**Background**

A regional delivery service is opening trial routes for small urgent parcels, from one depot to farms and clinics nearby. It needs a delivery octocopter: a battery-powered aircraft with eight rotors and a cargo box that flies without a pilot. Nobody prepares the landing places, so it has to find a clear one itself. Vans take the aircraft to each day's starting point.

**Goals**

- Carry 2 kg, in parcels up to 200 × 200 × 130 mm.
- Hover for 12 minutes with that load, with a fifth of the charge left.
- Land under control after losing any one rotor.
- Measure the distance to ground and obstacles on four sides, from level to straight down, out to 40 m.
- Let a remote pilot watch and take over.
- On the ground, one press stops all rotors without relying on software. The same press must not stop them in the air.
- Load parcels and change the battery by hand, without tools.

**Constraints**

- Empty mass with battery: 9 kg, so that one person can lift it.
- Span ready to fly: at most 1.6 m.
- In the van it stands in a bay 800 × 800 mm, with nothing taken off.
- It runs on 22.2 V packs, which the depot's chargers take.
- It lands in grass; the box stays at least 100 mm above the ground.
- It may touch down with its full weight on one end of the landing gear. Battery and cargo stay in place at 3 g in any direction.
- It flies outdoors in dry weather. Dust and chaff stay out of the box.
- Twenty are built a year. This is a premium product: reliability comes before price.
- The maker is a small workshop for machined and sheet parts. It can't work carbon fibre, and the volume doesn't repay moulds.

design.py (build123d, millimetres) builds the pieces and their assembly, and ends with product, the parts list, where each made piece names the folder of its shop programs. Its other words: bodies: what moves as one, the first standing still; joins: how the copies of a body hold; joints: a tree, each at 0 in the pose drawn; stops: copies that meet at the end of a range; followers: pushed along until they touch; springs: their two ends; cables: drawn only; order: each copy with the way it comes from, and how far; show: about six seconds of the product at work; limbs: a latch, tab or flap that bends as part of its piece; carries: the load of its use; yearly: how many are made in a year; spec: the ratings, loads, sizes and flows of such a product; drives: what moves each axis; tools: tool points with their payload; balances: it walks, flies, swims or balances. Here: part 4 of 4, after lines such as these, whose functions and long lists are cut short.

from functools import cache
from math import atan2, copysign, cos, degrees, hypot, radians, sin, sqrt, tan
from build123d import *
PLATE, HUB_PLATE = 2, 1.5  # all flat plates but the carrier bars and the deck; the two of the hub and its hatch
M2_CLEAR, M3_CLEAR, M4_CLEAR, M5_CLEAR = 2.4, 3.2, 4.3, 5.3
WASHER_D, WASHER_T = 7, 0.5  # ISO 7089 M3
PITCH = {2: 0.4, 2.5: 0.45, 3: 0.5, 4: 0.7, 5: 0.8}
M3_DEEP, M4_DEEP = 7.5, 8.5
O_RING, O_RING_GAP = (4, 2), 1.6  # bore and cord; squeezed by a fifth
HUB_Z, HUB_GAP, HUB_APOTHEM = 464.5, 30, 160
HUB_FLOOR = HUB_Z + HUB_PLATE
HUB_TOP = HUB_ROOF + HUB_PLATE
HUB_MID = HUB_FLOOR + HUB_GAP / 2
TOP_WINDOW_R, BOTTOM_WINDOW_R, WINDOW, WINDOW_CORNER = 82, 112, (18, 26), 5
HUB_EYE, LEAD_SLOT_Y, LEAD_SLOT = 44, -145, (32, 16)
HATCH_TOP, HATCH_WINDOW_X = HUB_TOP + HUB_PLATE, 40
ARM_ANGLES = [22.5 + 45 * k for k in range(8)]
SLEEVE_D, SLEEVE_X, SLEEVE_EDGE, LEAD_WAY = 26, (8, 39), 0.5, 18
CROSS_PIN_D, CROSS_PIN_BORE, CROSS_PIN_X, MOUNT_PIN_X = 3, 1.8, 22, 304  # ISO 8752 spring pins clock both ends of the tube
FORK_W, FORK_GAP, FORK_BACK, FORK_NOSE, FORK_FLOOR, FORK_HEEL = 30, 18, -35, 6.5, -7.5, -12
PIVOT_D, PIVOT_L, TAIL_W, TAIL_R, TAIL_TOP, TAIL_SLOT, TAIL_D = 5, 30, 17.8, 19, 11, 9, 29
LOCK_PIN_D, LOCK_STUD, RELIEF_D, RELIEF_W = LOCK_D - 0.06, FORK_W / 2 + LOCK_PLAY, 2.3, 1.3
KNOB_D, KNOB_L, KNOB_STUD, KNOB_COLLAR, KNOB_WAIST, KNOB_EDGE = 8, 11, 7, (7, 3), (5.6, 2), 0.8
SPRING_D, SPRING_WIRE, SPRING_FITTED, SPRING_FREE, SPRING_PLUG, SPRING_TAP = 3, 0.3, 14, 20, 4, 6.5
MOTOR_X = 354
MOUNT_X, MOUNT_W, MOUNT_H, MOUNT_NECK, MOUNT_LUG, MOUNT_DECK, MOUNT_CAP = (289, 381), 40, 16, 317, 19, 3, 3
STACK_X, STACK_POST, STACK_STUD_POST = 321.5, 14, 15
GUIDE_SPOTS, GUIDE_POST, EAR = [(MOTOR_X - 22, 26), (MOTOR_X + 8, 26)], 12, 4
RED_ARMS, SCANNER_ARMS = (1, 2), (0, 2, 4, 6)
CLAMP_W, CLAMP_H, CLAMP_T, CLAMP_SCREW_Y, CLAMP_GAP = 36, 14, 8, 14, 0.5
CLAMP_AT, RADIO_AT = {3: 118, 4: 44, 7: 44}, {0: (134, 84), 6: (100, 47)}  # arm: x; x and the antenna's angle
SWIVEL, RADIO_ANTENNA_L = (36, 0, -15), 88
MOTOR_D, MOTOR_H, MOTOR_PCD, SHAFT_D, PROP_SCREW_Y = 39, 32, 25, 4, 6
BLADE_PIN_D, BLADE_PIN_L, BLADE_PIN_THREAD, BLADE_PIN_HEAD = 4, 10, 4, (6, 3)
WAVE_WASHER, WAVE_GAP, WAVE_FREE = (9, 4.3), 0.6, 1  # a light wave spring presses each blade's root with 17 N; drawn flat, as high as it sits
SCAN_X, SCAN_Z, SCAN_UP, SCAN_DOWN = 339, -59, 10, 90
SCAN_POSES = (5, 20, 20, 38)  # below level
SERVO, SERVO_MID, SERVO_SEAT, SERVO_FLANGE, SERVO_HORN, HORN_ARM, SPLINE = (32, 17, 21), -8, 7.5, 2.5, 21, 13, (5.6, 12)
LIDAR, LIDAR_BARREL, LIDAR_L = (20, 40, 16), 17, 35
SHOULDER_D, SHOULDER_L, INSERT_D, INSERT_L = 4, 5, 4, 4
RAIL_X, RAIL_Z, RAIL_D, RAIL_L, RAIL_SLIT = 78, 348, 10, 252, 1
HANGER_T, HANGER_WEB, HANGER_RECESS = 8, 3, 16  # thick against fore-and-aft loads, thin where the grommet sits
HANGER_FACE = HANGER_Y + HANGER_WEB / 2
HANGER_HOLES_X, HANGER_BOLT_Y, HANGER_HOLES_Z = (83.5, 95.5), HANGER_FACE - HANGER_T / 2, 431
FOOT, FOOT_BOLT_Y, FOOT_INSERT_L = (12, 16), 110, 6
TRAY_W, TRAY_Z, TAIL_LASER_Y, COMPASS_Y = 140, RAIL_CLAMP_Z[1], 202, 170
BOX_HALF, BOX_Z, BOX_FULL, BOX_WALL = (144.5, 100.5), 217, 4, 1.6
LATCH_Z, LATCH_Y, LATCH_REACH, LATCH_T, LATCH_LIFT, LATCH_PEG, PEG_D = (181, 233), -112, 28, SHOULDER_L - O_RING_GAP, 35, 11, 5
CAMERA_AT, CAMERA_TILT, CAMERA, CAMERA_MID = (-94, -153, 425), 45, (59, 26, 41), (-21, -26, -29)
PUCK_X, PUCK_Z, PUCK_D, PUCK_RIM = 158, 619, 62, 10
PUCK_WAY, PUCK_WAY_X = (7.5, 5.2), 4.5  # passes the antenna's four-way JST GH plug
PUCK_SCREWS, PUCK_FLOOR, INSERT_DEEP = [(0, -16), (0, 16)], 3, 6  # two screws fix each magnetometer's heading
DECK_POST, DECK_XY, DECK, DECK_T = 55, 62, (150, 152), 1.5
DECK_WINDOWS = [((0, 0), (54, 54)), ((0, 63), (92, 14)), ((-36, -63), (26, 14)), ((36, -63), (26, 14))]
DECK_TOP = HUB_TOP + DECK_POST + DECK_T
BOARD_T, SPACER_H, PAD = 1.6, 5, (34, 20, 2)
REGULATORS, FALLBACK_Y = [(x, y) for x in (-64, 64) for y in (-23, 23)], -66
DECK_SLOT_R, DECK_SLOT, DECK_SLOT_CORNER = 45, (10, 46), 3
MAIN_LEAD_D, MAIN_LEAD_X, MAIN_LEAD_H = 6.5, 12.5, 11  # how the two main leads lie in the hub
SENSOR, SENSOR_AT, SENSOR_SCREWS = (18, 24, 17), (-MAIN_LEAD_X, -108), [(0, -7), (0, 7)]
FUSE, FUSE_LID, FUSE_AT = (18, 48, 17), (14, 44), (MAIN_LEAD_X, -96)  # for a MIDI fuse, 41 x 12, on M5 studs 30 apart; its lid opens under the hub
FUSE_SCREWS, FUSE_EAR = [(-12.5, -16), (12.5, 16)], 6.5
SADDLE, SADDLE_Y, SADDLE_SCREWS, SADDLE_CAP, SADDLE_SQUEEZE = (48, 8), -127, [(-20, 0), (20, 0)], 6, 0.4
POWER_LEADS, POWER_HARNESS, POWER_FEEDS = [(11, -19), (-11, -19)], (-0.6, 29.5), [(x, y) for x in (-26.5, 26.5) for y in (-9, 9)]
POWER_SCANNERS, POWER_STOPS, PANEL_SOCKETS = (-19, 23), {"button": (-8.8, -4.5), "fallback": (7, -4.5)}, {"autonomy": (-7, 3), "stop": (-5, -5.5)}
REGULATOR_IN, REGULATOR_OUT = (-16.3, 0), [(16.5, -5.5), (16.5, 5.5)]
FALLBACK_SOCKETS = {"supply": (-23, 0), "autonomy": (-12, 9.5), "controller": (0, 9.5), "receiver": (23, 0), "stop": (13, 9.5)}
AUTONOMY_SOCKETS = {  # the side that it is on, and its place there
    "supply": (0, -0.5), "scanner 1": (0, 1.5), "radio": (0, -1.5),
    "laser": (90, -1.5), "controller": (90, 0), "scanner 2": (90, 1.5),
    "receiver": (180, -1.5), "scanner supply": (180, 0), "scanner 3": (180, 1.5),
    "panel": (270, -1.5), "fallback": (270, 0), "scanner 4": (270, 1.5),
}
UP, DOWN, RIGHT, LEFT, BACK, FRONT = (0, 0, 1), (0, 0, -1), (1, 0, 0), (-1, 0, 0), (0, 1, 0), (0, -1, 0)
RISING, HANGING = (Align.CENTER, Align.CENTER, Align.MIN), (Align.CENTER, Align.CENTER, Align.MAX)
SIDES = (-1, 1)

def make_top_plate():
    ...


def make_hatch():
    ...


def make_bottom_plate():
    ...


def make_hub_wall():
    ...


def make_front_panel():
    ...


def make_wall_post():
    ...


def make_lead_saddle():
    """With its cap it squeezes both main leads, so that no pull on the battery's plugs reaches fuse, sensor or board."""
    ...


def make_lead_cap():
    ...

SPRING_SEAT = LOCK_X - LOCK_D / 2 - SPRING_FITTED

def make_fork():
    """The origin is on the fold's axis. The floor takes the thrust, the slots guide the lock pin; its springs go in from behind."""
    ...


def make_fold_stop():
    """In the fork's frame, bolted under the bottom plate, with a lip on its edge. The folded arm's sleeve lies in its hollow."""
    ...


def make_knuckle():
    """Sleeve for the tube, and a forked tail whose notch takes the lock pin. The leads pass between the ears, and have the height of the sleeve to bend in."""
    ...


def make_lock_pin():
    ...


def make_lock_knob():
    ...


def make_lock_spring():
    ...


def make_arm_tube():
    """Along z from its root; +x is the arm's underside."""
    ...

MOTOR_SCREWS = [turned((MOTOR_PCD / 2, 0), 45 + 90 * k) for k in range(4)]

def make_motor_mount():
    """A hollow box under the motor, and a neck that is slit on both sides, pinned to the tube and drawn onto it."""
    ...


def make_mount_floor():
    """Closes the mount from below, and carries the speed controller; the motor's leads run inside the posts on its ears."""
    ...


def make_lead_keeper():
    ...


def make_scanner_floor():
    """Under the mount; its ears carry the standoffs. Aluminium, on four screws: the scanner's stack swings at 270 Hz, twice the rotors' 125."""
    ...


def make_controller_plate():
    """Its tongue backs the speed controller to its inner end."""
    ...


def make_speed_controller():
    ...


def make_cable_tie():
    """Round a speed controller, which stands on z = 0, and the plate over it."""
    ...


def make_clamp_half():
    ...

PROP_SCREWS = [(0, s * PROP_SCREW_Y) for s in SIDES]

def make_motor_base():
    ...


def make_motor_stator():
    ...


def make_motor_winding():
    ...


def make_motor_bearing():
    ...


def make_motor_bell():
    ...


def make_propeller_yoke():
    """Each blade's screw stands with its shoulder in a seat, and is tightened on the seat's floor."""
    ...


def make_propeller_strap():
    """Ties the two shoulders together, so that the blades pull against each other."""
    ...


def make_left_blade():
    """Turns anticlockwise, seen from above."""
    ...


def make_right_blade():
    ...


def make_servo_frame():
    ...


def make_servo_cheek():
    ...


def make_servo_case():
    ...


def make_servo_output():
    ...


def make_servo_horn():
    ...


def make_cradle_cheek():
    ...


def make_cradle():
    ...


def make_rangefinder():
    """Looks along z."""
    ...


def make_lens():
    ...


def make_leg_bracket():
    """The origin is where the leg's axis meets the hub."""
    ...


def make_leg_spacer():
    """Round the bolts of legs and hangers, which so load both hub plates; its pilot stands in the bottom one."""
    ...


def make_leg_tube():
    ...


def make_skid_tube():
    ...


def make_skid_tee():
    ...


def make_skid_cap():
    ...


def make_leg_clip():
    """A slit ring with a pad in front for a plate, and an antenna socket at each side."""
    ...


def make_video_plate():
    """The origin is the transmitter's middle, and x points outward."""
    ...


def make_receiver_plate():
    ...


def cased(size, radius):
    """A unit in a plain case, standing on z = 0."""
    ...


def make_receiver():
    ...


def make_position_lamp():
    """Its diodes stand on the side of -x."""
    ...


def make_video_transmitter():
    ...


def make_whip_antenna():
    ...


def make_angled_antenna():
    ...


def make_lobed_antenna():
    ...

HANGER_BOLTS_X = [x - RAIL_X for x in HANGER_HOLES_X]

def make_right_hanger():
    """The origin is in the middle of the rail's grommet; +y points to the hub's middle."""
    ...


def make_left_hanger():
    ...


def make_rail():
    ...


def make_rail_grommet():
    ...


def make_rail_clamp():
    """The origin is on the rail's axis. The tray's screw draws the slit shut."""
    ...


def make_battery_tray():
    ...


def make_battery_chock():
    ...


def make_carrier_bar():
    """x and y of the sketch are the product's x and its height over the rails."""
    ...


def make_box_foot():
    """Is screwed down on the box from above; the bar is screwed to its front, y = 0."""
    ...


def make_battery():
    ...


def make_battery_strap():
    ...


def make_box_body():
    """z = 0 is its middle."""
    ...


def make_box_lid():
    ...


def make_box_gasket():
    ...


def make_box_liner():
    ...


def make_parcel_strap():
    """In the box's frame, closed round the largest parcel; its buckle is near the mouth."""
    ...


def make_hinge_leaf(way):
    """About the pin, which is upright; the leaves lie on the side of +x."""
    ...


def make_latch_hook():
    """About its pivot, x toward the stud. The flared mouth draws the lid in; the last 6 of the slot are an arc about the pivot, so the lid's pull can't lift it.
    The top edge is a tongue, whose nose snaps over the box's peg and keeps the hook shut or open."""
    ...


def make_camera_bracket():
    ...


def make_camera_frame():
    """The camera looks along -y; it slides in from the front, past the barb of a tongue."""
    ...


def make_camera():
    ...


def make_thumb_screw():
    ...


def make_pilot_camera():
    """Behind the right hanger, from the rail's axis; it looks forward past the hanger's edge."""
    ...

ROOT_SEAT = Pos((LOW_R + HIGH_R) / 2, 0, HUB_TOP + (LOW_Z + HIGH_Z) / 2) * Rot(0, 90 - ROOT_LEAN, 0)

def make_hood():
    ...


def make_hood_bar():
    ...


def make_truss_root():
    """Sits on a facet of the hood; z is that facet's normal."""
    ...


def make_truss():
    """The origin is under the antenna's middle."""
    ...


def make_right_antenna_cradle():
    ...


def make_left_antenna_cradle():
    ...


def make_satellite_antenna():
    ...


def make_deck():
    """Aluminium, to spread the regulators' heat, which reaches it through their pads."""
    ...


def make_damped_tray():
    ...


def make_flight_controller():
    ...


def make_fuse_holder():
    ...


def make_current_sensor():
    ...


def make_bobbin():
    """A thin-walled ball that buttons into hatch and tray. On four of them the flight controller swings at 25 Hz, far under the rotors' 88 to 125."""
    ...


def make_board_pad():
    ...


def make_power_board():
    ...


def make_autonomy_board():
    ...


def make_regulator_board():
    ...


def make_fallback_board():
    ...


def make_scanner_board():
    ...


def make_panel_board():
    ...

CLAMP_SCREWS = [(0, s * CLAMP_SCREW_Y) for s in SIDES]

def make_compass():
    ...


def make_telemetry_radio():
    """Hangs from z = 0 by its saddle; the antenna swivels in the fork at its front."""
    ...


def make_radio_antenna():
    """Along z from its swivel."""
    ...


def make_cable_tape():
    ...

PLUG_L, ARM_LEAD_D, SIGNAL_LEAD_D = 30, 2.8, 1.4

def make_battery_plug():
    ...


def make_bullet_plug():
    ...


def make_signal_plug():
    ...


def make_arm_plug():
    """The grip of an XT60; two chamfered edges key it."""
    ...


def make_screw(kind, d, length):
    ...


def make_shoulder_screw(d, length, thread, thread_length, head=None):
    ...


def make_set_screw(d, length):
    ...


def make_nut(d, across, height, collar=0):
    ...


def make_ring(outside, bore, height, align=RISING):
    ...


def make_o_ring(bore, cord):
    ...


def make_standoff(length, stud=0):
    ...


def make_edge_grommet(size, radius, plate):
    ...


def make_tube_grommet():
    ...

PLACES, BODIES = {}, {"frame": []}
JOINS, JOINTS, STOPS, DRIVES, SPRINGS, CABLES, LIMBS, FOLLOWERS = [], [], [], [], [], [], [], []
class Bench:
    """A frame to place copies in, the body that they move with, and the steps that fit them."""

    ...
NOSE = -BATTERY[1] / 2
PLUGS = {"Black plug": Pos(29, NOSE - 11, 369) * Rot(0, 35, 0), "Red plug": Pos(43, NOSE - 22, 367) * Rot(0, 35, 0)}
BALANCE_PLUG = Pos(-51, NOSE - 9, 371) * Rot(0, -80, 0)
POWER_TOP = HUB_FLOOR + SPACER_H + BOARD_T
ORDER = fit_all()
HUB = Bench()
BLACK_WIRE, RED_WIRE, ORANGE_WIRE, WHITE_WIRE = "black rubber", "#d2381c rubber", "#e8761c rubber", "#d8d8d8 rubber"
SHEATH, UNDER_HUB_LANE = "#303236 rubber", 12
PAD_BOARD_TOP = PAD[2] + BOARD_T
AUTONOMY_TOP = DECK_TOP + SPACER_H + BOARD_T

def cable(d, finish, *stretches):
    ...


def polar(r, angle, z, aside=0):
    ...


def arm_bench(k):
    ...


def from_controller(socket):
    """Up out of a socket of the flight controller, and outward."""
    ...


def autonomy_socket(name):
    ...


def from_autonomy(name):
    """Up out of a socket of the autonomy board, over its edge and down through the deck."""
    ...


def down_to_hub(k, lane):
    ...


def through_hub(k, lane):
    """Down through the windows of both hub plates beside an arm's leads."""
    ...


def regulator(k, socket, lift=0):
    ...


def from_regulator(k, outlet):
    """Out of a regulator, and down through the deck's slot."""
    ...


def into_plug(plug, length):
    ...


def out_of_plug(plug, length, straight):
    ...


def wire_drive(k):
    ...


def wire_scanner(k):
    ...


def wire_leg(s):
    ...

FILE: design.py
def from_fallback(name, side, along):
    """Out of a socket of the fallback board, and down through the deck's slot on that side."""
    x, y = FALLBACK_SOCKETS[name]
    z = DECK_TOP + PAD_BOARD_TOP
    slot = polar(DECK_SLOT_R, side, DECK_TOP - DECK_T, along)
    return HUB.path((x, FALLBACK_Y + y, z), (x, FALLBACK_Y + y, z + 10), ((x + slot[0]) / 2, (FALLBACK_Y + y + slot[1]) / 2, z + 22), (*slot[:2], z + 9), slot, polar(DECK_SLOT_R + 6, side, DECK_TOP - 14, along))


def over_deck(start, end, rise=14):
    """From socket to socket in an arch."""
    return HUB.path(start, (*start[:2], start[2] + 7), ((start[0] + end[0]) / 2, (start[1] + end[1]) / 2, max(start[2], end[2]) + rise), (*end[:2], end[2] + 7), end)


def back(path):
    return path[::-1]


def wire_all():
    for k in range(len(ARM_ANGLES)):
        wire_drive(k)
    for k in SCANNER_ARMS:
        wire_scanner(k)
    # battery
    z = HUB_FLOOR + MAIN_LEAD_H
    fuse, sensor = ([(x, y + s * size[1] / 2, z) for s in SIDES] for (x, y), size in ((FUSE_AT, FUSE), (SENSOR_AT, SENSOR)))
    red, black = (Bench(PLUGS[name]) for name in ("Red plug", "Black plug"))
    saddle = [[(s * MAIN_LEAD_X, SADDLE_Y - SADDLE[1] / 2 + along, z - drop) for along, drop in ((-6, 1), (-1, 0), (1, 0))] for s in SIDES[::-1]]
    lands = [[(x, y - 32, POWER_TOP + 15), (x, y - 14, POWER_TOP + 16), (x, y - 2, POWER_TOP + 8), (x, y, POWER_TOP)] for x, y in POWER_LEADS]
    cable(MAIN_LEAD_D, RED_WIRE, HUB.path((-38, NOSE, 381), (-35, NOSE - 11, 380), (-21, NOSE - 21, 376), (8, NOSE - 24.5, 367), (30, NOSE - 23.5, 362)), into_plug(red, PLUG_L))
    cable(MAIN_LEAD_D, RED_WIRE, out_of_plug(red, PLUG_L, 8), HUB.path((64, -141, 422), (46, -150, 441), (22, -154, 450), (12, -151, 459), (10.5, LEAD_SLOT_Y - 1, HUB_FLOOR + 3), *saddle[0], fuse[0]))
    cable(MAIN_LEAD_D, RED_WIRE, HUB.path(fuse[1], (12, -64, 479), *lands[0]))
    cable(MAIN_LEAD_D, BLACK_WIRE, HUB.path((-33, NOSE, 392), (-39, NOSE - 8, 390), (-46, NOSE - 14, 381), (-42, NOSE - 16, 369), (-26, NOSE - 15.5, 364), (0, NOSE - 14.5, 363), (18, NOSE - 13, 363)), into_plug(black, PLUG_L))
    cable(MAIN_LEAD_D, BLACK_WIRE, out_of_plug(black, PLUG_L, 4), HUB.path((50, -129, 410), (41, -135, 424), (20, -146, 439), (0, -153, 450), (-8, -150, 459), (-10.5, LEAD_SLOT_Y - 1, HUB_FLOOR + 3), *saddle[1], sensor[0]))
    cable(MAIN_LEAD_D, BLACK_WIRE, HUB.path(sensor[1], (SENSOR_AT[0], -72, 478), *lands[1]))
    cable(3, BLACK_WIRE, HUB.path((-40, NOSE, 374), (-42, NOSE - 6, 371)), Bench(BALANCE_PLUG).path((0, 0, 0)))
    # power board to the deck and the flight controller
    for k, (x, y) in enumerate(POWER_FEEDS):
        s = copysign(1, x)
        inlet = regulator(k, REGULATOR_IN)
        cable(4, SHEATH, HUB.path((x, y, POWER_TOP), (x, y, POWER_TOP + 9), (s * HATCH_WINDOW_X, 0.8 * y, HUB_TOP), (s * DECK_SLOT_R, 1.2 * y, 530), (s * DECK_SLOT_R, 1.3 * y, DECK_TOP), (s * 50, 1.2 * y, inlet[2] + 14), (*inlet[:2], inlet[2] + 9), inlet))
    cable(4, SHEATH, from_autonomy("scanner supply"), HUB.path((-HATCH_WINDOW_X - 2, 0, HUB_TOP + 12), (-HATCH_WINDOW_X + 2, 0, HUB_TOP), (-27, 15, POWER_TOP + 17), (*POWER_SCANNERS, POWER_TOP + 9), (*POWER_SCANNERS, POWER_TOP)))
    cable(4, WHITE_WIRE, from_controller(9), HUB.path((48, 48, 522)), down_to_hub(1, -7), HUB.path((22, 52, POWER_TOP + 16), (*POWER_HARNESS, POWER_TOP + 11), (*POWER_HARNESS, POWER_TOP)))
    cable(2, BLACK_WIRE, from_controller(5), HUB.path((10, -62, 532)), down_to_hub(5, 10), HUB.path((-18, -88, 490.5), (SENSOR_AT[0], SENSOR_AT[1] + 5, 489), (*SENSOR_AT, HUB_FLOOR + SENSOR[2])))
    # regulators
    cable(4, SHEATH, from_regulator(3, 0), back(from_controller(10)))
    cable(4, SHEATH, from_regulator(2, 1), back(from_controller(3)))
    fallback = {name: (x, FALLBACK_Y + y, DECK_TOP + PAD_BOARD_TOP) for name, (x, y) in FALLBACK_SOCKETS.items()}
    autonomy = {name: (*autonomy_socket(name), AUTONOMY_TOP) for name in AUTONOMY_SOCKETS}
    cable(4, SHEATH, over_deck(regulator(3, REGULATOR_OUT[1]), fallback["supply"], 32))
    cable(4, SHEATH, over_deck(regulator(2, REGULATOR_OUT[0]), autonomy["supply"], 18))
    # controllers
    cable(4, SHEATH, over_deck(autonomy["fallback"], fallback["autonomy"]))
    cable(4, SHEATH, from_fallback("controller", 270, 12), HUB.path((15, -52, 533), (25, -48, 532)), back(from_controller(4)))
    cable(4, SHEATH, from_autonomy("controller"), HUB.path((-14, 54, 536)), back(from_controller(8)))
    panel = {name: [(x, out - HUB_APOTHEM, HUB_MID + z) for out in (9, 0)] for name, (x, z) in PANEL_SOCKETS.items()}
    stops = {name: [(x, y - 9, POWER_TOP + 19), (x, y - 1, POWER_TOP + 10), (x, y, POWER_TOP)] for name, (x, y) in POWER_STOPS.items()}
    cable(4, SHEATH, from_autonomy("panel"), down_to_hub(5, 7), HUB.path((-20, -104, 490), (-10, -136, 488), *panel["autonomy"]))
    cable(3, RED_WIRE, HUB.path(*back(panel["stop"]), (-1, -141, 481), (0, -127, 487), (-2, -104, 488), (-5.5, -79, 487), (0, -50, 485), (0, -30, 492), *stops["button"]))
    window = DECK_WINDOWS[-1][0]
    cable(3.5, RED_WIRE, over_deck(fallback["stop"], (*window, DECK_TOP), 24), HUB.path((*window, 535)), down_to_hub(6, 1.5), HUB.path((27, -64, 489), (22, -44, 489), (19, -28, 493), *stops["fallback"]))
    tail = TAIL_LASER_Y - LIDAR[0] / 2
    cable(4, SHEATH, from_autonomy("laser"), through_hub(1, 8), HUB.path((36, 124, 420), (10, 136, 376), (0, 144, TRAY_Z), (0, tail - 30, TRAY_Z - 9), (0, tail, TRAY_Z - 9)))
    cable(2, BLACK_WIRE, from_controller(6), through_hub(2, -7), HUB.path((-32, 126, 420), (-14, 142, 374), (-10, COMPASS_Y - 16, TRAY_Z + 7), (-10, COMPASS_Y - 9, TRAY_Z + 6.5)))
    # radios
    for k, source in zip(RADIO_AT, (from_controller(11), from_autonomy("radio"))):
        cable(4, BLACK_WIRE, source, through_hub(k, -7.5), HUB.path(polar(150, ARM_ANGLES[k], HUB_Z - 12, -UNDER_HUB_LANE)), arm_bench(k).path((25, -UNDER_HUB_LANE, -29), (RADIO_AT[k][0] - 27, -3, -CLAMP_H + SWIVEL[2])))
    # satellite antennas
    for turn, socket in ((0, 7), (180, 2)):
        side = HUB.at(Rot(0, 0, turn))
        entry = side.at(ROOT_SEAT)
        outside = side.path((PUCK_X + 12, 0, PUCK_Z), (PUCK_X + 11, 0, PUCK_Z - 14), (PUCK_X - 2, 0, PUCK_Z - 26), (125, 0, 592.5))
        slack = side.path((70, 8, 584), (52, 34, 594), (22, 38, 600), (12, 16, 600), (30, 2, 592), (45, 0, 576))  # lets the hood be lifted aside
        cable(3, BLACK_WIRE, outside, entry.path((PUCK_WAY_X, 0, 13), (PUCK_WAY_X, 0, -6)), slack, side.path((DECK_SLOT_R + 2.5, 0, DECK_TOP), (44, 12, 544), (10, 56, 545)), back(from_controller(socket)))
    # legs and cameras
    left, right = (wire_leg(s) for s in SIDES)
    camera = Bench(Pos(*CAMERA_AT) * Rot(CAMERA_TILT, 0, 0) * Pos(*CAMERA_MID), "camera")
    cable(3.5, BLACK_WIRE, camera.path((CAMERA[0] / 2, 0, 4), (CAMERA[0] / 2 + 14, 0, 6)), HUB.path((-52, -146, 412), (-50, -126, 440), polar(BOTTOM_WINDOW_R, ARM_ANGLES[5], HUB_Z + 1, -8), (-68, -82, 482), polar(BOTTOM_WINDOW_R, ARM_ANGLES[4], HUB_Z + 1, 0), (-124, -42, 446), (left[0] + 6, -34, 436), (left[0] - 5, left[1], left[2] + 14), (left[0] - 5, left[1], left[2])))
    cable(3, BLACK_WIRE, HUB.path((RAIL_X + 31, HANGER_T - HANGER_FACE + 22, 412), (RAIL_X + 33, -65, 416), (150, -44, 432), (right[0] - 4, -34, 432), (right[0] + 5, right[1], right[2] + 14), (right[0] + 5, right[1], right[2])))


wire_all()

# ---------------------------------------------------------------- the list of pieces
LAMINATE, ALUMINIUM, STRONG_ALUMINIUM, NYLON = "phenolic laminate", "aluminium 6061-T6", "aluminium 7075-T6", "PA12"
CARBON, BLACK, RED, GLOSS_RED, BLACK_PLASTIC = "#1d1e20 plastic", "#17181a anodised aluminium", "#c8281c anodised aluminium", "#c8080c paint", "#18181a plastic"


def made(material, finish, *names, **words):
    return {name: {"folder": name.lower().replace(" ", "_"), "material": material, "finish": finish, **words} for name in names}


def bought(name, what, finish, material, grams, **words):
    return {name: {"bought": what, "finish": finish, "material": material, "grams": grams, **words}}


def thread(d, start, end, male=False):
    return {"male": male, "d": d, "pitch": PITCH[d], "from": list(start), "to": list(end)}


def threads(points, z, depth, d=3):
    return [thread(d, (x, y, z), (x, y, z + depth)) for x, y in points]


MOTOR = "brushless outrunner motor 39 x 32, 400 rpm/V, 22.2 V 600 W"
SERVO_UNIT = "metal-geared mini servo 32 x 17 x 30, 5 V, 0.54 N m"
RANGEFINDER = "laser rangefinder 50 m, 5 V 0.7 W"
RADIO = "433 MHz telemetry radio 5 V 0.5 W with friction-swivel antenna"
HINGE = "nylon butt hinge 27 x 34"
PIECES = {
    **made(LAMINATE, CARBON, "Hatch", "Hub wall", "Front panel", "Mount floor", "Lead keeper", "Controller plate", "Servo cheek", "Cradle cheek", "Video plate", "Receiver plate", "Battery tray", "Carrier bar", "Truss", "Damped tray"),
    **made(ALUMINIUM, BLACK, "Wall post", "Fork", "Knuckle", "Motor mount", "Scanner floor", "Propeller yoke", "Propeller strap", "Leg bracket", "Box foot", "Skid tee", "Arm tube", "Rail"),
    **made(STRONG_ALUMINIUM, BLACK, "Top plate", "Bottom plate", "Leg tube", "Skid tube"),
    **made(ALUMINIUM, "aluminium", "Leg spacer", "Rail clamp", "Hood bar", "Deck", "Right hanger", "Left hanger"),
    **made(NYLON, BLACK_PLASTIC, "Servo frame", "Cradle", "Fold stop", "Battery chock", "Leg clip", "Camera bracket", "Camera frame", "Truss root", "Right antenna cradle", "Left antenna cradle", "Clamp half", "Lead saddle", "Lead cap"),
    **made(NYLON, GLOSS_RED, "Hood", "Box body", "Box lid"),
    **made("foam", "dark grey foam", "Box gasket", "Box liner"),
    **made("rubber", "grey rubber", "Board pad"),
    **made("FR4", "green", "Power board", "Autonomy board", "Regulator board", "Fallback board"),
    **made("FR4", "black", "Scanner board", "Panel board"),
    "Red motor mount": {"folder": "motor_mount", "material": ALUMINIUM, "finish": RED},
    **made("stainless steel 420", "stainless steel", "Lock pin", threads=[thread(3, (0, 0, s * (LOCK_STUD + RELIEF_W)), (0, 0, s * (LOCK_STUD + KNOB_STUD)), True) for s in SIDES]),
    **made(ALUMINIUM, RED, "Lock knob", threads=threads([(0, 0)], 0, KNOB_L)),
    **made("stainless steel 304", "stainless steel", "Lock spring"),
    **made("acetal (POM)", BLACK_PLASTIC, "Latch hook"),
    **bought("Motor base", MOTOR, BLACK, "aluminium", 14, threads=threads(MOTOR_SCREWS, 0, 6)),
    **bought("Motor stator", MOTOR, "steel", "steel", 45),
    **bought("Motor winding", MOTOR, "copper", "copper", 32),
    **bought("Motor bearing", MOTOR, "steel", "steel", 2),
    **bought("Motor bell", MOTOR, BLACK, "steel", 55, threads=threads(PROP_SCREWS, MOTOR_H, -6)),
    **bought("Left blade", "folding propeller blade 14.5 x 5.6 inch with winglet, anticlockwise", "#3c3e42 plastic", "PA6-GF30", 11),
    **bought("Right blade", "folding propeller blade 14.5 x 5.6 inch with winglet, clockwise", "#3c3e42 plastic", "PA6-GF30", 11),
    **bought("Speed controller", "brushless speed controller 22.2 V 40 A, aluminium case", "aluminium", "aluminium", 45),
    **bought("Servo case", SERVO_UNIT, BLACK_PLASTIC, "PA6", 29),
    **bought("Servo output", SERVO_UNIT, "steel", "steel", 2, threads=[thread(3, (0, SERVO_HORN - 2, 0), (0, SERVO_HORN - 8, 0))]),
    **bought("Servo horn", "splined aluminium servo horn, 13 long", RED, "aluminium", 2, threads=[thread(3, (HORN_ARM, SERVO_HORN, 0), (HORN_ARM, SERVO_HORN - 4, 0))]),
    **bought("Rangefinder", RANGEFINDER, BLACK_PLASTIC, "ABS", 20),
    **bought("Lens", RANGEFINDER, "#2f5a6e plastic", "glass", 1),
    **bought("Battery", "lithium-polymer battery pack 6S 22.2 V 22 Ah 15 C with protection and thermistor", "#c4c7ca plastic", "aluminium", 2500),
    **bought("Battery strap", "hook-and-loop strap 20 wide with buckle", "black fabric", "fabric", 7, flexible=True),
    **bought("Parcel strap", "hook-and-loop strap 20 x 800 with buckle", "black fabric", "fabric", 17, flexible=True),
    **bought("Red plug", "8 mm anti-spark bullet connector pair 250 A, red sleeve", "#d2381c plastic", "brass", 17),
    **bought("Black plug", "8 mm bullet connector pair 250 A, black sleeve", BLACK_PLASTIC, "brass", 17),
    **bought("Arm plug", "XT60 plug 60 A", "#e8c21c plastic", "PA6", 4),
    **bought("Bullet plug", "3.5 mm bullet connector pair 50 A, sleeved", BLACK_PLASTIC, "brass", 1.6),
    **bought("Signal plug", "two-way signal connector pair 1 A", BLACK_PLASTIC, "PA6", 0.3),
    **bought("Cable tie", "nylon cable tie 3.6 x 150, heat- and UV-stabilised", BLACK_PLASTIC, "PA6", 0.5, flexible=True),
    **bought("Balance plug", "JST XH balance plug, 7 pins", "white plastic", "PA6", 2),
    **bought("Current sensor", "Hall current sensor 250 A", BLACK_PLASTIC, "PA6", 25, threads=threads(SENSOR_SCREWS, 0, INSERT_DEEP)),
    **bought("Main fuse", "MIDI bolt-down fuse 200 A 32 V in a screw-on holder with lid", BLACK_PLASTIC, "PA6", 35, threads=threads(FUSE_SCREWS, 0, INSERT_DEEP)),
    **bought("Flight controller", "flight controller with three inertial units and two barometers, 5 V 3 W", "#2a2b2e plastic", "ABS", 75),
    **bought("Satellite antenna", "satellite receiver puck 62 x 13 with magnetometer, 5 V 0.5 W", BLACK_PLASTIC, "ABS", 33, threads=threads(PUCK_SCREWS, 0, INSERT_DEEP)),
    **bought("Compass", "magnetometer module 5 V 0.1 W", BLACK_PLASTIC, "ABS", 8, threads=threads(CLAMP_SCREWS, 0, -8)),
    **bought("Telemetry radio", RADIO, "#55585c plastic", "ABS", 24, threads=threads(CLAMP_SCREWS, 0, -8)),
    **bought("Radio antenna", RADIO, BLACK_PLASTIC, "ABS", 8),
    **bought("Receiver", "16-channel remote receiver 2.4 GHz with four antenna inputs, 5 V 0.5 W", BLACK_PLASTIC, "ABS", 15),
    **bought("Video transmitter", "digital video transmitter 5.8 GHz, 5 V 5 W", "#242528 plastic", "aluminium", 65),
    **bought("Position lamp", "LED position lamp 5 V 1 W", "#b9b6ac plastic", "PC", 3),
    **bought("Whip antenna", "whip antenna 2.4 GHz", BLACK_PLASTIC, "ABS", 1),
    **bought("Angled antenna", "angled whip antenna 2.4 GHz", BLACK_PLASTIC, "ABS", 1),
    **bought("Lobed antenna", "lobed video antenna 5.8 GHz", "#d8d2d0 plastic", "PC", 4),
    **bought("Camera", "action camera 59 x 41 x 26, 5 V 2 W", BLACK_PLASTIC, "ABS", 64),
    **bought("Pilot camera", "pilot's camera 5 V 1 W", BLACK_PLASTIC, "ABS", 20, threads=[thread(3, (x, 0, HANGER_HOLES_Z - RAIL_Z), (x, 9, HANGER_HOLES_Z - RAIL_Z)) for x in HANGER_BOLTS_X]),
    **bought("Thumb screw", "action-camera thumb screw M5 x 20", BLACK_PLASTIC, "steel", 8, threads=[thread(5, (0, 0, 0), (0, 0, -20), True)]),
    **bought("Hinge body leaf", HINGE, BLACK_PLASTIC, "PA6", 3),
    **bought("Hinge lid leaf", HINGE, BLACK_PLASTIC, "PA6", 2),
    **bought("Skid cap", "rubber tube cap for 15 mm", "black rubber", "rubber", 8),
    **bought("Rail grommet", "rubber grommet 10 x 12 x 3", "black rubber", "rubber", 0.6),
    **bought("Tube grommet", "rubber cable bush 8 x 10", "black rubber", "rubber", 0.3),
    **bought("Lead grommet", "rectangular rubber grommet 32 x 16 x 1.5", "black rubber", "rubber", 0.7),
    **bought("Window grommet", "rectangular rubber grommet 26 x 18 x 1.5", "black rubber", "rubber", 0.6),
    **bought("Deck grommet", "rectangular rubber grommet 46 x 10 x 1.5", "black rubber", "rubber", 0.7),
    **bought("Cable tape", "cloth harness tape 14 wide", "black fabric", "fabric", 0.3, flexible=True),
    **bought("Bobbin", "silicone damper ball 14 x 10 for 7 mm holes, 30 Shore A, 0.6 N/mm", "#1f7fc0 rubber", "silicone", 0.7),
    **bought("Board spacer", "nylon spacer 6 x 3.2 x 5", "white plastic", "PA6", 0.1),
    **{k: v for length in (GUIDE_POST, STACK_POST, HUB_GAP, DECK_POST) for k, v in bought(f"Standoff {length}", f"aluminium standoff M3 x {length}", BLACK, "aluminium", round(length * 0.04, 1), threads=threads([(0, 0)], 0, min(M3_DEEP, length / 2)) + threads([(0, 0)], length, -min(M3_DEEP, length / 2))).items()},
    **bought("Stud standoff", "aluminium standoff M3 x 15 with stud", BLACK, "aluminium", 0.8, threads=threads([(0, 0)], 0, M3_DEEP) + [thread(3, (0, 0, STACK_STUD_POST), (0, 0, STACK_STUD_POST + 7), True)]),
    **bought("Pivot screw", "shoulder screw 5 x 30, M4, class 12.9, zinc-flake coated", "zinc steel", "alloy steel 42CrMo4", 5.5, threads=[thread(4, (0, 0, -PIVOT_L), (0, 0, -PIVOT_L - 6), True)]),
    **bought("Blade screw", "shoulder screw 4 x 10, M3, class 12.9, black zinc-flake coated", "blackened steel", "alloy steel 42CrMo4", 1.7, threads=[thread(3, (0, 0, -BLADE_PIN_L), (0, 0, -BLADE_PIN_L - BLADE_PIN_THREAD), True)]),
    **bought("Wave washer", f"light wave spring washer 4.3 x 9 x 0.2, free height {WAVE_FREE}, 42 N/mm", "stainless steel", "stainless steel 304", 0.08, flexible=True),
    **bought("Cross pin", "slotted spring pin ISO 8752 3 x 26", "stainless steel", "stainless steel 304", 0.9),
    **bought("Shoulder screw", "shoulder screw 4 x 5, M3", "stainless steel", "stainless steel 304", 1.2, threads=[thread(3, (0, 0, -SHOULDER_L), (0, 0, -SHOULDER_L - INSERT_L), True)]),
    **{f"Screw M3x{length}": {"bought": f"ISO7380 M3x{length}", "finish": "stainless steel"} for length in (6, 8, 10, 16, 25)},
    **{f"Cap screw {size}": {"bought": f"ISO4762 {size}", "finish": "blackened stainless steel"} for size in ("M2x6", "M3x12", "M3x16", "M3x35", "M4x40")},
    **{f"Tapping screw {name}": {"bought": f"TAPPING {size}", "finish": "stainless steel"} for name, size in (("2x6", "2.2x6.5"), ("2x9", "2.2x9.5"), ("3x9", "2.9x9.5"), ("3x13", "2.9x13"))},
    **{name: {"bought": what} for name, what in (("Washer M3", "ISO7089 M3"), ("Lock nut M3", "ISO10511 M3"), ("Lock nut M4", "ISO10511 M4"), ("O-ring", "ORING 4x2"), ("Nut M2", "ISO4032 M2"), ("Nut M5", "ISO4032 M5"), ("Insert M3", "INSERT M3x4"), ("Long insert M3", "INSERT M3x6"), ("Set screw", "ISO4026 M4x5"))},
}

ROTORS = [f"rotor {k + 1}" for k in range(len(ARM_ANGLES))]
LASERS = [f"laser {k + 1}" for k in range(len(SCANNER_ARMS))]


def flying(turns, dips):
    return {"move": {**{name: 360 * turns * (-1) ** k for k, name in enumerate(ROTORS)}, **{name: dip - pose for name, dip, pose in zip(LASERS, dips, SCAN_POSES)}}, "seconds": 0.8, "steady": True}


if __name__ == "__main__":

    def copies(name, piece):
        return [place * piece for place in PLACES[name]]

    assembly = Compound(children=[
        *copies("Bottom plate", make_bottom_plate()),  # Bottom plate
        *copies("Lead grommet", make_edge_grommet(LEAD_SLOT, WINDOW_CORNER, HUB_PLATE)),  # Lead grommet
        *copies("Window grommet", make_edge_grommet(WINDOW, WINDOW_CORNER, HUB_PLATE)),  # Window grommet
        *copies("Current sensor", make_current_sensor()),  # Current sensor
        *copies("Main fuse", make_fuse_holder()),  # Main fuse
        *copies("Lead saddle", make_lead_saddle()),  # Lead saddle
        *copies("Lead cap", make_lead_cap()),  # Lead cap
        *copies("Standoff 30", make_standoff(HUB_GAP)),  # Standoff 30
        *copies("Fork", make_fork()),  # Fork
        *copies("Lock spring", make_lock_spring()),  # Lock spring
        *copies("Lock pin", make_lock_pin()),  # Lock pin
        *copies("Lock knob", make_lock_knob()),  # Lock knob
        *copies("Set screw", make_set_screw(SPRING_PLUG, SPRING_SEAT - FORK_BACK)),  # Set screw
        *copies("Fold stop", make_fold_stop()),  # Fold stop
        *copies("Tapping screw 3x13", make_screw("TAPPING", 2.9, 13)),  # Tapping screw 3x13
        *copies("Wall post", make_wall_post()),  # Wall post
        *copies("Screw M3x8", make_screw("ISO7380", 3, 8)),  # Screw M3x8
        *copies("Right hanger", make_right_hanger()),  # Right hanger
        *copies("Left hanger", make_left_hanger()),  # Left hanger
        *copies("Screw M3x10", make_screw("ISO7380", 3, 10)),  # Screw M3x10
        *copies("Washer M3", make_ring(WASHER_D, M3_CLEAR, WASHER_T)),  # Washer M3
        *copies("Lock nut M3", make_nut(3, 5.5, 2.4, 1.6)),  # Lock nut M3
        *copies("Board spacer", make_ring(6, M3_CLEAR, SPACER_H)),  # Board spacer
        *copies("Power board", make_power_board()),  # Power board
        *copies("Screw M3x16", make_screw("ISO7380", 3, 16)),  # Screw M3x16
        *copies("Camera bracket", make_camera_bracket()),  # Camera bracket
        *copies("Tapping screw 3x9", make_screw("TAPPING", 2.9, 9.5)),  # Tapping screw 3x9
        *copies("Camera frame", make_camera_frame()),  # Camera frame
        *copies("Camera", make_camera()),  # Camera
        *copies("Nut M5", make_nut(5, 8, 4.7)),  # Nut M5
        *copies("Thumb screw", make_thumb_screw()),  # Thumb screw
        *copies("Pilot camera", make_pilot_camera()),  # Pilot camera
        *copies("Rail grommet", make_rail_grommet()),  # Rail grommet
        *copies("Rail", make_rail()),  # Rail
        *copies("Rail clamp", make_rail_clamp()),  # Rail clamp
        *copies("Battery tray", make_battery_tray()),  # Battery tray
        *copies("Battery chock", make_battery_chock()),  # Battery chock
        *copies("Rangefinder", make_rangefinder()),  # Rangefinder
        *copies("Lens", make_lens()),  # Lens
        *copies("Cap screw M2x6", make_screw("ISO4762", 2, 6)),  # Cap screw M2x6
        *copies("Nut M2", make_nut(2, 4, 1.6)),  # Nut M2
        *copies("Carrier bar", make_carrier_bar()),  # Carrier bar
        *copies("Hub wall", make_hub_wall()),  # Hub wall
        *copies("Front panel", make_front_panel()),  # Front panel
        *copies("Panel board", make_panel_board()),  # Panel board
        *copies("Knuckle", make_knuckle()),  # Knuckle
        *copies("Arm tube", make_arm_tube()),  # Arm tube
        *copies("Cross pin", make_ring(CROSS_PIN_D, CROSS_PIN_BORE, SLEEVE_D)),  # Cross pin
        *copies("Tube grommet", make_tube_grommet()),  # Tube grommet
        *copies("Motor mount", make_motor_mount()),  # Motor mount
        *copies("Motor base", make_motor_base()),  # Motor base
        *copies("Motor stator", make_motor_stator()),  # Motor stator
        *copies("Motor winding", make_motor_winding()),  # Motor winding
        *copies("Motor bell", make_motor_bell()),  # Motor bell
        *copies("Motor bearing", make_motor_bearing()),  # Motor bearing
        *copies("Scanner floor", make_scanner_floor()),  # Scanner floor
        *copies("Standoff 14", make_standoff(STACK_POST)),  # Standoff 14
        *copies("Screw M3x6", make_screw("ISO7380", 3, 6)),  # Screw M3x6
        *copies("Controller plate", make_controller_plate()),  # Controller plate
        *copies("Speed controller", make_speed_controller()),  # Speed controller
        *copies("Cable tie", make_cable_tie()),  # Cable tie
        *copies("Bullet plug", make_bullet_plug()),  # Bullet plug
        *copies("Signal plug", make_signal_plug()),  # Signal plug
        *copies("Arm plug", make_arm_plug()),  # Arm plug
        *copies("Board pad", make_board_pad()),  # Board pad
        *copies("Scanner board", make_scanner_board()),  # Scanner board
        *copies("Stud standoff", make_standoff(STACK_STUD_POST, 7)),  # Stud standoff
        *copies("Servo frame", make_servo_frame()),  # Servo frame
        *copies("Insert M3", make_ring(INSERT_D, 3, INSERT_L, HANGING)),  # Insert M3
        *copies("Servo cheek", make_servo_cheek()),  # Servo cheek
        *copies("Tapping screw 2x6", make_screw("TAPPING", 2.2, 6.5)),  # Tapping screw 2x6
        *copies("Servo case", make_servo_case()),  # Servo case
        *copies("Servo output", make_servo_output()),  # Servo output
        *copies("Tapping screw 2x9", make_screw("TAPPING", 2.2, 9.5)),  # Tapping screw 2x9
        *copies("Servo horn", make_servo_horn()),  # Servo horn
        *copies("Cradle", make_cradle()),  # Cradle
        *copies("Shoulder screw", make_shoulder_screw(SHOULDER_D, SHOULDER_L, 3, INSERT_L)),  # Shoulder screw

        *copies("Cradle cheek", make_cradle_cheek()),  # Cradle cheek
        *copies("Cap screw M3x16", make_screw("ISO4762", 3, 16)),  # Cap screw M3x16
        *copies("Clamp half", make_clamp_half()),  # Clamp half
        *copies("Telemetry radio", make_telemetry_radio()),  # Telemetry radio
        *copies("Radio antenna", make_radio_antenna()),  # Radio antenna
        *copies("Cap screw M3x35", make_screw("ISO4762", 3, 35)),  # Cap screw M3x35
        *copies("Cable tape", make_cable_tape()),  # Cable tape
        *copies("Pivot screw", make_shoulder_screw(PIVOT_D, PIVOT_L, 4, 6)),  # Pivot screw
        *copies("Lock nut M4", make_nut(4, 7, 3.2, 1.8)),  # Lock nut M4
        *copies("Red motor mount", make_motor_mount()),  # Red motor mount
        *copies("Mount floor", make_mount_floor()),  # Mount floor
        *copies("Standoff 12", make_standoff(GUIDE_POST)),  # Standoff 12
        *copies("Lead keeper", make_lead_keeper()),  # Lead keeper
        *copies("Compass", make_compass()),  # Compass
        *copies("Leg spacer", make_leg_spacer()),  # Leg spacer
        *copies("Top plate", make_top_plate()),  # Top plate
        *copies("Hood bar", make_hood_bar()),  # Hood bar
        *copies("Hatch", make_hatch()),  # Hatch
        *copies("Bobbin", make_bobbin()),  # Bobbin
        *copies("Standoff 55", make_standoff(DECK_POST)),  # Standoff 55
        *copies("Damped tray", make_damped_tray()),  # Damped tray
        *copies("Flight controller", make_flight_controller()),  # Flight controller
        *copies("Deck", make_deck()),  # Deck
        *copies("Deck grommet", make_edge_grommet(DECK_SLOT, DECK_SLOT_CORNER, DECK_T)),  # Deck grommet
        *copies("Autonomy board", make_autonomy_board()),  # Autonomy board
        *copies("Fallback board", make_fallback_board()),  # Fallback board
        *copies("Regulator board", make_regulator_board()),  # Regulator board
        *copies("Leg tube", make_leg_tube()),  # Leg tube
        *copies("Leg clip", make_leg_clip()),  # Leg clip
        *copies("Whip antenna", make_whip_antenna()),  # Whip antenna
        *copies("Angled antenna", make_angled_antenna()),  # Angled antenna
        *copies("Lobed antenna", make_lobed_antenna()),  # Lobed antenna
        *copies("Receiver plate", make_receiver_plate()),  # Receiver plate
        *copies("Receiver", make_receiver()),  # Receiver
        *copies("Video plate", make_video_plate()),  # Video plate
        *copies("Video transmitter", make_video_transmitter()),  # Video transmitter
        *copies("Position lamp", make_position_lamp()),  # Position lamp
        *copies("Skid tee", make_skid_tee()),  # Skid tee
        *copies("Skid tube", make_skid_tube()),  # Skid tube
        *copies("Skid cap", make_skid_cap()),  # Skid cap
        *copies("Leg bracket", make_leg_bracket()),  # Leg bracket
        *copies("Cap screw M4x40", make_screw("ISO4762", 4, 40)),  # Cap screw M4x40
        *copies("Cap screw M3x12", make_screw("ISO4762", 3, 12)),  # Cap screw M3x12
        *copies("Box body", make_box_body()),  # Box body
        *copies("Box foot", make_box_foot()),  # Box foot
        *copies("Long insert M3", make_ring(INSERT_D, 3, FOOT_INSERT_L, HANGING)),  # Long insert M3
        *copies("Screw M3x25", make_screw("ISO7380", 3, 25)),  # Screw M3x25
        *copies("Box liner", make_box_liner()),  # Box liner
        *copies("Box gasket", make_box_gasket()),  # Box gasket
        *copies("Parcel strap", make_parcel_strap()),  # Parcel strap
        *copies("Box lid", make_box_lid()),  # Box lid
        *copies("Hinge body leaf", make_hinge_leaf(1)),  # Hinge body leaf
        *copies("Hinge lid leaf", make_hinge_leaf(-1)),  # Hinge lid leaf
        *copies("Latch hook", make_latch_hook()),  # Latch hook
        *copies("O-ring", make_o_ring(*O_RING)),  # O-ring
        *copies("Battery", make_battery()),  # Battery
        *copies("Battery strap", make_battery_strap()),  # Battery strap
        *copies("Red plug", make_battery_plug()),  # Red plug
        *copies("Black plug", make_battery_plug()),  # Black plug
        *copies("Balance plug", cased((6, 18, 14), 1)),  # Balance plug
        *copies("Hood", make_hood()),  # Hood
        *copies("Truss root", make_truss_root()),  # Truss root
        *copies("Right antenna cradle", make_right_antenna_cradle()),  # Right antenna cradle
        *copies("Left antenna cradle", make_left_antenna_cradle()),  # Left antenna cradle
        *copies("Truss", make_truss()),  # Truss
        *copies("Satellite antenna", make_satellite_antenna()),  # Satellite antenna
        *copies("Propeller yoke", make_propeller_yoke()),  # Propeller yoke
        *copies("Left blade", make_left_blade()),  # Left blade
        *copies("Wave washer", make_ring(*WAVE_WASHER, WAVE_GAP)),  # Wave washer
        *copies("Blade screw", make_shoulder_screw(BLADE_PIN_D, BLADE_PIN_L, 3, BLADE_PIN_THREAD, BLADE_PIN_HEAD)),  # Blade screw
        *copies("Propeller strap", make_propeller_strap()),  # Propeller strap
        *copies("Right blade", make_right_blade()),  # Right blade
    ])

product = {
    "name": "Delivery octocopter",
    "yearly": 20,
    "pieces": PIECES,
    "bodies": BODIES,
    "joins": JOINS,
    "joints": JOINTS,
    "stops": STOPS,
    "springs": SPRINGS,
    "limbs": LIMBS,
    "followers": FOLLOWERS,
    "drives": DRIVES,
    "cables": CABLES,
    "order": ORDER,
    "balances": True,
    "tools": [{"on": "Box body-1", "at": [0, 0, BOX_Z], "payload_kg": 2}],
    "carries": [{"on": ["Box body-1"], "newtons": 20}],
    "spec": {
        "grams": 9000,
        "volts": 22.2, "watts": 1900, "run_hours": 0.2,  # in hover at 12.8 kg, with wiring and load; the parcel's straps, stops and carton take 1.8% more power; a fifth of the charge is left
        "loads": [{"on": "Motor mount-1", "newtons": 28, "way": arm_bench(0).way(UP), "at": arm_bench(0).point(MOTOR_X, 0, MOUNT_H / 2)}],  # one rotor's full thrust
    },
    "show": [
        *[flying(2 * k + 1, [SCAN_DOWN if k % 2 else -SCAN_UP] * len(LASERS)) for k in range(4)],
        flying(8, SCAN_POSES),
        {"move": {"latch 1": LATCH_LIFT, "latch 2": LATCH_LIFT}, "seconds": 0.4},
        {"move": {"lid": 110}, "seconds": 1.2},
    ],
}
